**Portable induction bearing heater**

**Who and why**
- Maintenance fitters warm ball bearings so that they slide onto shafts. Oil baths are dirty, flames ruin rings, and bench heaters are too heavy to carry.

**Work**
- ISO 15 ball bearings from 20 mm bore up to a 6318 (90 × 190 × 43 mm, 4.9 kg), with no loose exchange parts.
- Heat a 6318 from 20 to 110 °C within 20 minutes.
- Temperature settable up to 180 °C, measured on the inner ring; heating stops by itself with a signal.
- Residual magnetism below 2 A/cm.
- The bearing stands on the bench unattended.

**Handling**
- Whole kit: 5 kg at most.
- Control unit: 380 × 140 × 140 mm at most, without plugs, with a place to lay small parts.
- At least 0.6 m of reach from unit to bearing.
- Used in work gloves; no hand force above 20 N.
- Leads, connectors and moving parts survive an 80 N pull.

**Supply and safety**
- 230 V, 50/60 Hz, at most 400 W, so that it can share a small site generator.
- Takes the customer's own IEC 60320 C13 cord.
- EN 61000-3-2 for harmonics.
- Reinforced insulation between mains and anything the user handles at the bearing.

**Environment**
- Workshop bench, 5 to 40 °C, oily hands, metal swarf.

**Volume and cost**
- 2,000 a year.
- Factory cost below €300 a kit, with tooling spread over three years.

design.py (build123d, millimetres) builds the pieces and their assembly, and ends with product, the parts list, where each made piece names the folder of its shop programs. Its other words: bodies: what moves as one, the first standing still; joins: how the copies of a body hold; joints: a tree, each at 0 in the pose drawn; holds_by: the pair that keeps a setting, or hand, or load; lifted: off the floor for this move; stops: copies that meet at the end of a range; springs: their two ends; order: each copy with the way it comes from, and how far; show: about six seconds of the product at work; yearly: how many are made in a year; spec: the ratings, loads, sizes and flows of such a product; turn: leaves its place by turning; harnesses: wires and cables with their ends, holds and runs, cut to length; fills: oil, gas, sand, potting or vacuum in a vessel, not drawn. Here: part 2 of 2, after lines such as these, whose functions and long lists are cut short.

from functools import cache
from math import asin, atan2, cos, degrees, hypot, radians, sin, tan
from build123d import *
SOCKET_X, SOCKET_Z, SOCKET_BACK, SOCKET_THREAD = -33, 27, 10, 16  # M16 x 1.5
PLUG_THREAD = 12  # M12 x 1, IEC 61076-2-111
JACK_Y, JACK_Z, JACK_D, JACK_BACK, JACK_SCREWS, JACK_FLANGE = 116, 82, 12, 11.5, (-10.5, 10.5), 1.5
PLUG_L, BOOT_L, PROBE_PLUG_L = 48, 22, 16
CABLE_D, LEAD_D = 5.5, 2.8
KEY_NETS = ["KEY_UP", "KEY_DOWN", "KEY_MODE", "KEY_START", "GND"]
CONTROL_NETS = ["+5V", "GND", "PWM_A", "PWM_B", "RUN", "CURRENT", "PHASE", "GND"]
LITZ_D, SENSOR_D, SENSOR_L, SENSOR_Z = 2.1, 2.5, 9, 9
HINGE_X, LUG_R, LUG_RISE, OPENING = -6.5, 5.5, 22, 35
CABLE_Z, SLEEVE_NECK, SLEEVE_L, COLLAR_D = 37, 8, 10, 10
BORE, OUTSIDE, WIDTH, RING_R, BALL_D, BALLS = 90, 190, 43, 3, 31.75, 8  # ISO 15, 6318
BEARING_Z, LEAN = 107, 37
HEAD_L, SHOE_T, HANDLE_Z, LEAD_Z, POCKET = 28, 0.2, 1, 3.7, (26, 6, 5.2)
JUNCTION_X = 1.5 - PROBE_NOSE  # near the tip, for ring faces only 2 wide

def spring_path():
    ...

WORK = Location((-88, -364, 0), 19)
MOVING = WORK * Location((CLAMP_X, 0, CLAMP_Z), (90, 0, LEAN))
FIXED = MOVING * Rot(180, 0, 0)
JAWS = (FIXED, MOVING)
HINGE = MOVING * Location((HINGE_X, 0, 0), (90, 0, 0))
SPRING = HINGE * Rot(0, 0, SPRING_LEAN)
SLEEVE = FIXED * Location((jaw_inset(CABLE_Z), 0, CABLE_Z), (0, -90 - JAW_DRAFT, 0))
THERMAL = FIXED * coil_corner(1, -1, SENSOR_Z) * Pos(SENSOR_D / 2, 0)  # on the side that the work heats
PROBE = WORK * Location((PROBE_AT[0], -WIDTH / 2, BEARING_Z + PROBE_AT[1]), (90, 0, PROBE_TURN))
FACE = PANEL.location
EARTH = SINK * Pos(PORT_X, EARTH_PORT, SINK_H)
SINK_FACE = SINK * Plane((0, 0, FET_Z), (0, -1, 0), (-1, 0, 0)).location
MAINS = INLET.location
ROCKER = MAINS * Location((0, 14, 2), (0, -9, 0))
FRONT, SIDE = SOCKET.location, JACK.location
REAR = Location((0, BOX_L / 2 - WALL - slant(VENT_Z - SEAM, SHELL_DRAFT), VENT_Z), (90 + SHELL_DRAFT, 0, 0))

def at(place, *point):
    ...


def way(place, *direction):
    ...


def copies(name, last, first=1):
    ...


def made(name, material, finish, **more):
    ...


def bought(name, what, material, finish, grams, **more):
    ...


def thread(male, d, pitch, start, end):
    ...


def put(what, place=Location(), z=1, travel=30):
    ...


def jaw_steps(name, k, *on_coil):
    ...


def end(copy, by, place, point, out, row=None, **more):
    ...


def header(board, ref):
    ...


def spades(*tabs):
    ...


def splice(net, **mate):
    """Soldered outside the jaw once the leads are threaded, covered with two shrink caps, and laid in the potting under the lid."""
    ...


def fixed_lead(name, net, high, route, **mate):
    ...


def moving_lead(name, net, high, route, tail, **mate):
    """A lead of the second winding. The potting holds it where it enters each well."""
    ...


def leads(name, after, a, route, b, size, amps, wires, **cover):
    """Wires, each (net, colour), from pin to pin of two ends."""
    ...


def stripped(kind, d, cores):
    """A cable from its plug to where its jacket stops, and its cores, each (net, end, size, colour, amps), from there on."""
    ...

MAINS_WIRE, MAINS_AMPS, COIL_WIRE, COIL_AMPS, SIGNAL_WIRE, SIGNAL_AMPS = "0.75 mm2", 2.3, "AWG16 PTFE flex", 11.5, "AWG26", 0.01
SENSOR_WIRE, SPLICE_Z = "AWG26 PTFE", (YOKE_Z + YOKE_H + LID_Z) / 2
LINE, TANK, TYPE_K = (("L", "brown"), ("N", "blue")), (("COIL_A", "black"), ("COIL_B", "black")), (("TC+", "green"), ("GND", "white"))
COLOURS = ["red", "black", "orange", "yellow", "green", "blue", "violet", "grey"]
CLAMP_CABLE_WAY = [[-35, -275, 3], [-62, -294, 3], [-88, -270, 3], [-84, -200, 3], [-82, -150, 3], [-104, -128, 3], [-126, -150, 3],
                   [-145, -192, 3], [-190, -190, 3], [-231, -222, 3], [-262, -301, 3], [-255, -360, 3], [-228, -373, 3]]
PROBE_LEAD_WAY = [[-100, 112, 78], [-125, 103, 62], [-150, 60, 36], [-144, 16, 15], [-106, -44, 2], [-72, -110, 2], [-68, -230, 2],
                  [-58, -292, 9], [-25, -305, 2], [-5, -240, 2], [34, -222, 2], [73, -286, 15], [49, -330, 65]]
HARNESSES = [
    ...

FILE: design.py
    {"name": "Earth", "after": "Earth screw-1",
     "ends": {"inlet": spades("PE"), "sink": end("Heat sink-1", "ring M4", EARTH, (0, 0, 0), (-1, 0, 0), (0, 0, 1)),
              "board": header("Power board", "J5"), "shell": end("Clamp socket-1", "solder", FRONT, (0, -5, -SOCKET_BACK), (0, 0, -1))},
     "runs": [["inlet", 215, [0, 106, 14], [42, 90, 20], [38, 25, 45], "sink"], ["sink", 170, [5, -60, 45], [-25, -115, 28], "shell"],
              ["sink", 85, "board"]],
     "wires": [[net, a, b, f"{MAINS_WIRE} green-yellow"]
               for net, a, b in (("PE", "inlet.1", "sink.1"), ("PE", "sink.1", "shell.1"), ("PE>GND", "sink.1", "board.1"))]},
    leads("Keys", "Board screw-4", header("Key circuit", "J1"), [60], header("Control board", "J2"),
          SIGNAL_WIRE, SIGNAL_AMPS, zip(KEY_NETS, COLOURS[2:])),
    leads("Thermocouple link", "Flange nut-1", end("Probe socket-1", "screw", SIDE, (0, 0, -JACK_BACK), (0, 0, -1), (1, 0, 0), pitch=5), [45],
          header("Control board", "J3"), f"{SIGNAL_WIRE} type K", SIGNAL_AMPS, TYPE_K, cover="twisted"),
    leads("Control", "Earth screw-1", header("Power board", "J3"), [220, [-40, -20, 50], [-25, 50, 62]], header("Control board", "J1"),
          SIGNAL_WIRE, 0.2, zip(CONTROL_NETS, COLOURS), cover="sleeve"),
    # Clamp circuit: cable, first winding, second winding, and back. The coils lie face to face, joined start to start, so their fields add.
    # It floats behind the isolating transformer. The second winding's own leads cross the hinge, triple-insulated and sleeved;
    # they are threaded through the wells before the jaws are pinned.
    {"name": "Clamp cable", "after": "@moving jaw",
     "ends": {"plug": end("Plug boot-1", "mould", FRONT, (0, 0, PLUG_L + BOOT_L), (0, 0, 1),
                          after="Clamp plug-1"),
              "strip": {"on": "Fixed jaw-1", "by": "strip", "at": at(FIXED, 8, 0, CABLE_Z), "along": way(FIXED, 1, 0, 0)},
              "splice A": splice("COIL_A"), "splice B": splice("COIL_B"),
              "sensor": end("Thermistor-1", "solder", THERMAL, (0, 0, SENSOR_L), (0, 0, 1), (0, 1, 0), pitch=1)},
     "holds": {"sleeve": {"by": "Cable sleeve-1", "at": at(SLEEVE, 0, 0, 0), "along": way(SLEEVE, 0, 0, 1)}},
     "runs": [["plug", 680, *CLAMP_CABLE_WAY, "sleeve"], ["sleeve", 8, "strip"], ["strip", 38, "splice A"], ["strip", 38, "splice B"],
              ["strip", 49, at(FIXED, 12, -8, 35), at(FIXED, 22, -13.4, 33), "sensor"]],
     **stripped("4-core silicone cable, PTFE cores, 600 V", CABLE_D,
                [("COIL_A", "splice A.1", COIL_WIRE, "black", COIL_AMPS), ("COIL_B", "splice B.1", COIL_WIRE, "black", COIL_AMPS),
                 ("PTC", "sensor.1", SENSOR_WIRE, "grey", SIGNAL_AMPS), ("GND", "sensor.2", SENSOR_WIRE, "white", SIGNAL_AMPS)])},
    fixed_lead("Coil 1 finish", "COIL_A", True, [51, at(FIXED, 20, -6, SPLICE_Z)], mates="Clamp cable.splice A"),
    fixed_lead("Coil 1 start", "COIL_MID", False, [95, at(FIXED, 45, -9, SPLICE_Z), at(FIXED, 20, -10, SPLICE_Z)]),
    moving_lead("Coil 2 start", "COIL_MID", False, [78, at(FIXED, 45, 9, SPLICE_Z), at(FIXED, 20, 9, SPLICE_Z)], [60, at(MOVING, 6, 0, 39)],
                mates="Coil 1 start.splice"),
    moving_lead("Coil 2 finish", "COIL_B", True, [50, at(FIXED, 20, 6, SPLICE_Z)], [28, at(MOVING, 5, 0, 35)], mates="Clamp cable.splice B"),
    {"name": "Probe lead", "after": "Probe body-1",  # threaded and welded to the shoe before magnets and body are bonded on
     "ends": {"plug": end("Probe socket-1", "push-pull 2", SIDE, (0, 0, PROBE_PLUG_L), (0, 0, 1), drawn="Probe plug-1", after="Probe plug-1"),
              "strip": {"on": "Probe body-1", "by": "strip", "at": at(PROBE, HEAD_L - 7, 0, LEAD_Z), "along": way(PROBE, -1, 0, 0)},
              "junction": end("Probe shoe-1", "weld", PROBE, (JUNCTION_X, 0, SHOE_T), (2, 0, 1), (0, 1, 0), pitch=0.6)},
     "holds": {"handle": {"by": "Probe body-1", "at": at(PROBE, HEAD_L + 14, 0, LEAD_Z), "along": way(PROBE, 1, 0, 0)}},
     "runs": [["plug", 900, *PROBE_LEAD_WAY, "handle"], ["handle", 21, "strip"], ["strip", 25, "junction"]],
     **stripped("2x0.08 type K thermocouple cable, silicone", LEAD_D,
                [(net, f"junction.{k}", "AWG28 PTFE", colour, SIGNAL_AMPS) for k, (net, colour) in enumerate(TYPE_K, 1)])},
]

INLET_NAME = "IEC appliance inlet with switch and fuse, C14, 10 A, snap-in, 2 mm; fitted with a fuse 5 x 20, T 4 A"
PLUG_NAME = "circular cable plug M12 power with bend relief, K-coded, 4 poles and earth, 630 V, 16 A"
HINGE_AXIS = {"at": at(HINGE, 0, 0, 0), "axis": way(HINGE, 0, 0, 1)}
product = {
    "name": "Portable induction bearing heater",
    "yearly": 2000,
    "pieces": {
        **made("Base", "ABS V0", "#666d73 plastic"),
        **made("Upper shell", "ABS V0", "#c0c3c8 plastic"),
        **made("Key overlay", "PC", "#353638 plastic", flexible=True),
        **made("Key spacer", "polyester film", "clear red"),
        **made("Key circuit", "FR4", "red"),
        **made("Control board", "FR4", "red"),
        **made("Power board", "FR4", "green"),
        **made("Heat sink", "aluminium 6063-T6", "aluminium"),
        **made("Thermal pad", "silicone", "grey rubber"),
        **made("Fixed jaw", "PPS-GF40", "#565453 plastic"),
        **made("Moving jaw", "PPS-GF40", "#565453 plastic"),
        **made("Jaw lid", "PPS-GF40", "#565453 plastic"),
        **made("Core", "ceramic ferrite MnZn", "#2e2e30 ceramic"),
        **made("Former", "PA6-GF30 V0", "black plastic"),
        **made("Winding", "copper winding", "copper"),
        **made("Cable sleeve", "silicone", "black rubber"),
        **made("Hinge pin", "stainless steel 303", "stainless steel"),
        **made("Spring arbor", "PTFE", "white plastic"),
        **made("Closing spring", "stainless spring steel 301", "stainless steel", flexible=True),  # the stray field would heat a magnetic steel
        **made("Probe body", "PPS-GF40", "#39434d plastic"),
        **made("Probe shoe", "stainless steel 304", "stainless steel"),
        **made("Cradle", "PPS-GF40", "#0a6c9a plastic"),
        **bought("Snap dome", "snap dome key switch 8.4 mm, 3 N", "stainless steel", "stainless steel", 0.05, flexible=True),
        **bought("Floor mesh", "polyamide mesh, 0.5 mm openings, cut to 15 x 92 with two notches", "pa6", "black plastic", 0.2),
        **bought("Rear mesh", "polyamide mesh, 0.5 mm openings, cut to 63 x 28", "pa6", "black plastic", 0.3),
        **bought("Transistor", "MOSFET IRFP460A, TO-247, 500 V", "epoxy", "black plastic", 6),
        **bought("Mains inlet", INLET_NAME, "pa6", "black plastic", 27),
        **bought("Mains rocker", INLET_NAME, "pc", "red plastic", 1.5),
        **bought("Clamp socket", "circular panel socket M12 power, K-coded, 4 poles and earth, 630 V, 16 A", "brass", "nickel", 14,
                 threads=[thread(True, SOCKET_THREAD, 1.5, -SOCKET_BACK, 0), thread(False, PLUG_THREAD, 1, 2, 9)]),
        **bought("Socket nut", "thin panel nut M16x1.5, hexagon 19, 3 thick, brass", "brass", "nickel", 3,
                 threads=[thread(False, SOCKET_THREAD, 1.5, 0, 3)]),
        **bought("Clamp plug", PLUG_NAME, "brass", "nickel", 30, threads=[thread(True, PLUG_THREAD, 1, 3, 9)]),
        **bought("Plug boot", PLUG_NAME, "rubber", "#2f353b rubber", 1),
        **bought("Probe socket", "round thermocouple panel socket, type K, two-hole flange", "pa6", "#e0b020 plastic", 4),
        **bought("Probe plug", "round thermocouple plug, type K, with cable clamp", "pa6", "black plastic", 5),
        **bought("Thermistor", "PTC thermistor for windings, DIN 44081, 120 C, epoxy bead 2.5, insulated for 2.5 kV", "epoxy", "grey plastic", 0.2),
        **bought("Probe magnet", "samarium-cobalt block magnet 15 x 2 x 4.5, 300 C", "magnet SmCo", "nickel", 1.1),
        **bought("Workpiece", "open deep groove ball bearing 6318, 90 x 190 x 43", "bearing steel", "polished steel", 4900,
                 prop=True),
        **bought("Earth lock washer", "toothed lock washer DIN 6797 A 4.3", "spring steel", "zinc steel", 0.1),
        "Pin clip": {"bought": "DIN6799 3.2", "material": "stainless steel 304", "finish": "stainless steel"},
        "Spring washer": {"bought": "DIN137 M3"},
        "Case screw": {"bought": "TAPPING 2.9x13"},
        "Board screw": {"bought": "TAPPING 2.9x8"},
        "Sink screw": {"bought": "ISO7045 M3x12"},
        "Earth screw": {"bought": "ISO7045 M4x8"},
        "Flange screw": {"bought": "ISO7045 M2x6"},
        "Flange nut": {"bought": "ISO4032 M2"},
        "Foot": {"bought": "FOOT 12x3"},
    },
    "bodies": {"bench": [], "jaw": ["Moving jaw-1", "Core-2", "Former-2", "Winding-2", "Jaw lid-2"], "rocker": ["Mains rocker-1"]},
    "joins": [
        *[[foot, "Base-1", "glue"] for foot in copies("Foot", 4)],
        ["Key circuit-1", "Upper shell-1", "glue"], ["Key spacer-1", "Key circuit-1", "glue"], ["Key overlay-1", "Key spacer-1", "glue"],
        *[[fet, "Power board-1", "solder"] for fet in copies("Transistor", 4)],
        ["Mains inlet-1", "Base-1", "snap"],
        ["Floor mesh-1", "Base-1", "glue"], ["Rear mesh-1", "Upper shell-1", "glue"],
        ["Probe plug-1", "Probe socket-1", "press"],  # held by its sprung contacts, and pulled out by hand
        # Cores and formers are bedded in the potting; lids, shoe and magnets are bonded with an epoxy for 230 C
        *[[f"{piece}-{k}", f"{name}-1", "glue"] for k, name in ((1, "Fixed jaw"), (2, "Moving jaw")) for piece in ("Core", "Former", "Jaw lid")],
        *[[f"Winding-{k}", f"Former-{k}", "glue"] for k in (1, 2)], ["Thermistor-1", "Winding-1", "glue"],
        ["Probe shoe-1", "Probe body-1", "glue"],
        *[[magnet, *seat] for magnet in copies("Probe magnet", 2) for seat in (("Probe shoe-1", "glue"), ("Workpiece-1", "magnet"))],
        ["Workpiece-1", "Cradle-1", "rests"], ["Fixed jaw-1", "Workpiece-1", "rests"],
    ],
    # Self-bonding, heat-conducting silicone, poured under vacuum. In the jaws it cures with the poles held together; in the probe it grips the lead.
    "fills": [{"in": f"{name}-1", "of": "silicone potting", "litres": litres}
              for name, litres in (("Fixed jaw", 0.024), ("Moving jaw", 0.025), ("Probe body", 0.0004))],
    "joints": [
        # Only the clamp is lifted to be opened; box, cradle and bearing stay on the bench
        {"name": "open", "type": "hinge", "on": "bench", "moves": "jaw", **HINGE_AXIS, "range": [0, OPENING], "lifted": True},
        {"name": "mains", "type": "hinge", "on": "bench", "moves": "rocker", "at": at(ROCKER, 0, 0, 0), "axis": way(ROCKER, 0, 1, 0),
         "range": [0, 18], "holds_by": ["Mains rocker-1", "Mains inlet-1"]},
    ],
    "stops": [{"joint": "open", "at": 0, "between": ["Core-2", "Core-1"]},
              {"joint": "open", "at": OPENING, "between": ["Moving jaw-1", "Fixed jaw-1"]}],
    "springs": [{"copy": "Closing spring-1", "from": ["bench", at(SPRING, spring_path() @ 0)], "to": ["jaw", at(SPRING, spring_path() @ 1)]}],
    "harnesses": HARNESSES,
    "order": [
        {"put": ["Base-1"]}, put("Floor mesh-1"),
        put("Clamp socket-1", FRONT), put("Socket nut-1", FRONT, -1, 12), put(["Mains inlet-1", "Mains rocker-1"], MAINS, 1, 45),
        {"group": "inverter", "steps": [
            {"put": ["Heat sink-1"]}, put("Thermal pad-1", SINK_FACE), put(copies("Transistor", 4), SINK_FACE),
            put(copies("Spring washer", 4), SINK_FACE), put(copies("Sink screw", 4), SINK_FACE), put("Power board-1", z=-1)]},
        put("@inverter", travel=120), put(copies("Sink screw", 6, 5), z=-1), put(copies("Board screw", 10, 5)),
        put("Earth lock washer-1"), put("Earth screw-1"),
        {"group": "top", "steps": [
            {"put": ["Upper shell-1"]}, put("Rear mesh-1", REAR, travel=15),
            put("Key circuit-1", FACE), put("Key spacer-1", FACE), put(copies("Snap dome", 4), FACE),
            put("Key overlay-1", FACE), put("Control board-1", FACE, -1, 100), put(copies("Board screw", 4), FACE, -1),
            put("Probe socket-1", SIDE), put(copies("Flange screw", 2), SIDE), put(copies("Flange nut", 2), SIDE, -1)]},
        put("@top", travel=80), put(copies("Case screw", 4), z=-1, travel=120), put(copies("Foot", 4), z=-1),
        {"group": "clamp", "steps": [
            *jaw_steps("Fixed jaw", 1, {"put": ["Thermistor-1"], "from": way(THERMAL, 1, 0, 0), "travel": 10}),
            put("Cable sleeve-1", FIXED),
            {"group": "moving jaw", "steps": jaw_steps("Moving jaw", 2)},
            put("Workpiece-1", MOVING, 1, 50),
            {**put("@moving jaw", MOVING), "turn": {**HINGE_AXIS, "angle": OPENING}},
            {"group": "spring", "steps": [{"put": ["Spring arbor-1"]}, put("Closing spring-1", HINGE)]},
            {"put": ["@spring"], "from": way(MOVING, -1, 0, 0), "travel": 20}, put("Hinge pin-1", HINGE, -1, 40),
            {"put": ["Pin clip-1"], "from": way(MOVING, -1, 0, 0), "travel": 10},
            *[put(f"Jaw lid-{k}", JAWS[k - 1]) for k in (1, 2)]]},
        put("Cradle-1"), put("@clamp", travel=60), put(["Clamp plug-1", "Plug boot-1"], FRONT),
        {"group": "probe", "steps": [{"put": ["Probe shoe-1"]}, put(copies("Probe magnet", 2), PROBE), put("Probe body-1", PROBE)]},
        put("@probe", PROBE), put("Probe plug-1", SIDE),
    ],
    "show": [{"move": {"open": OPENING}, "seconds": 1.5}, {"move": {"open": 0}, "seconds": 1.5},
             {"move": {"mains": 18}, "seconds": 0.5}, {"light": True, "seconds": 2.5}],
    "spec": {"volts": 230, "watts": 350, "hot": {"Workpiece-1": 200}, "mates": [["Clamp socket-1", "M12x1"]],
             "work": [{"drive": "open", "by": "hand", "out": "open", "travel": OPENING}],
             "loads": [{"on": "Cradle-1", "newtons": 50, "way": [0, 0, -1], "at": at(WORK, 0, 0, BEARING_Z - OUTSIDE / 2)},
                       {"joint": "open", "newtons": 100},
                       {"on": "Clamp plug-1", "newtons": 100, "way": [1, 0, 0], "at": at(FRONT, 0, 0, PLUG_L)}]},
}
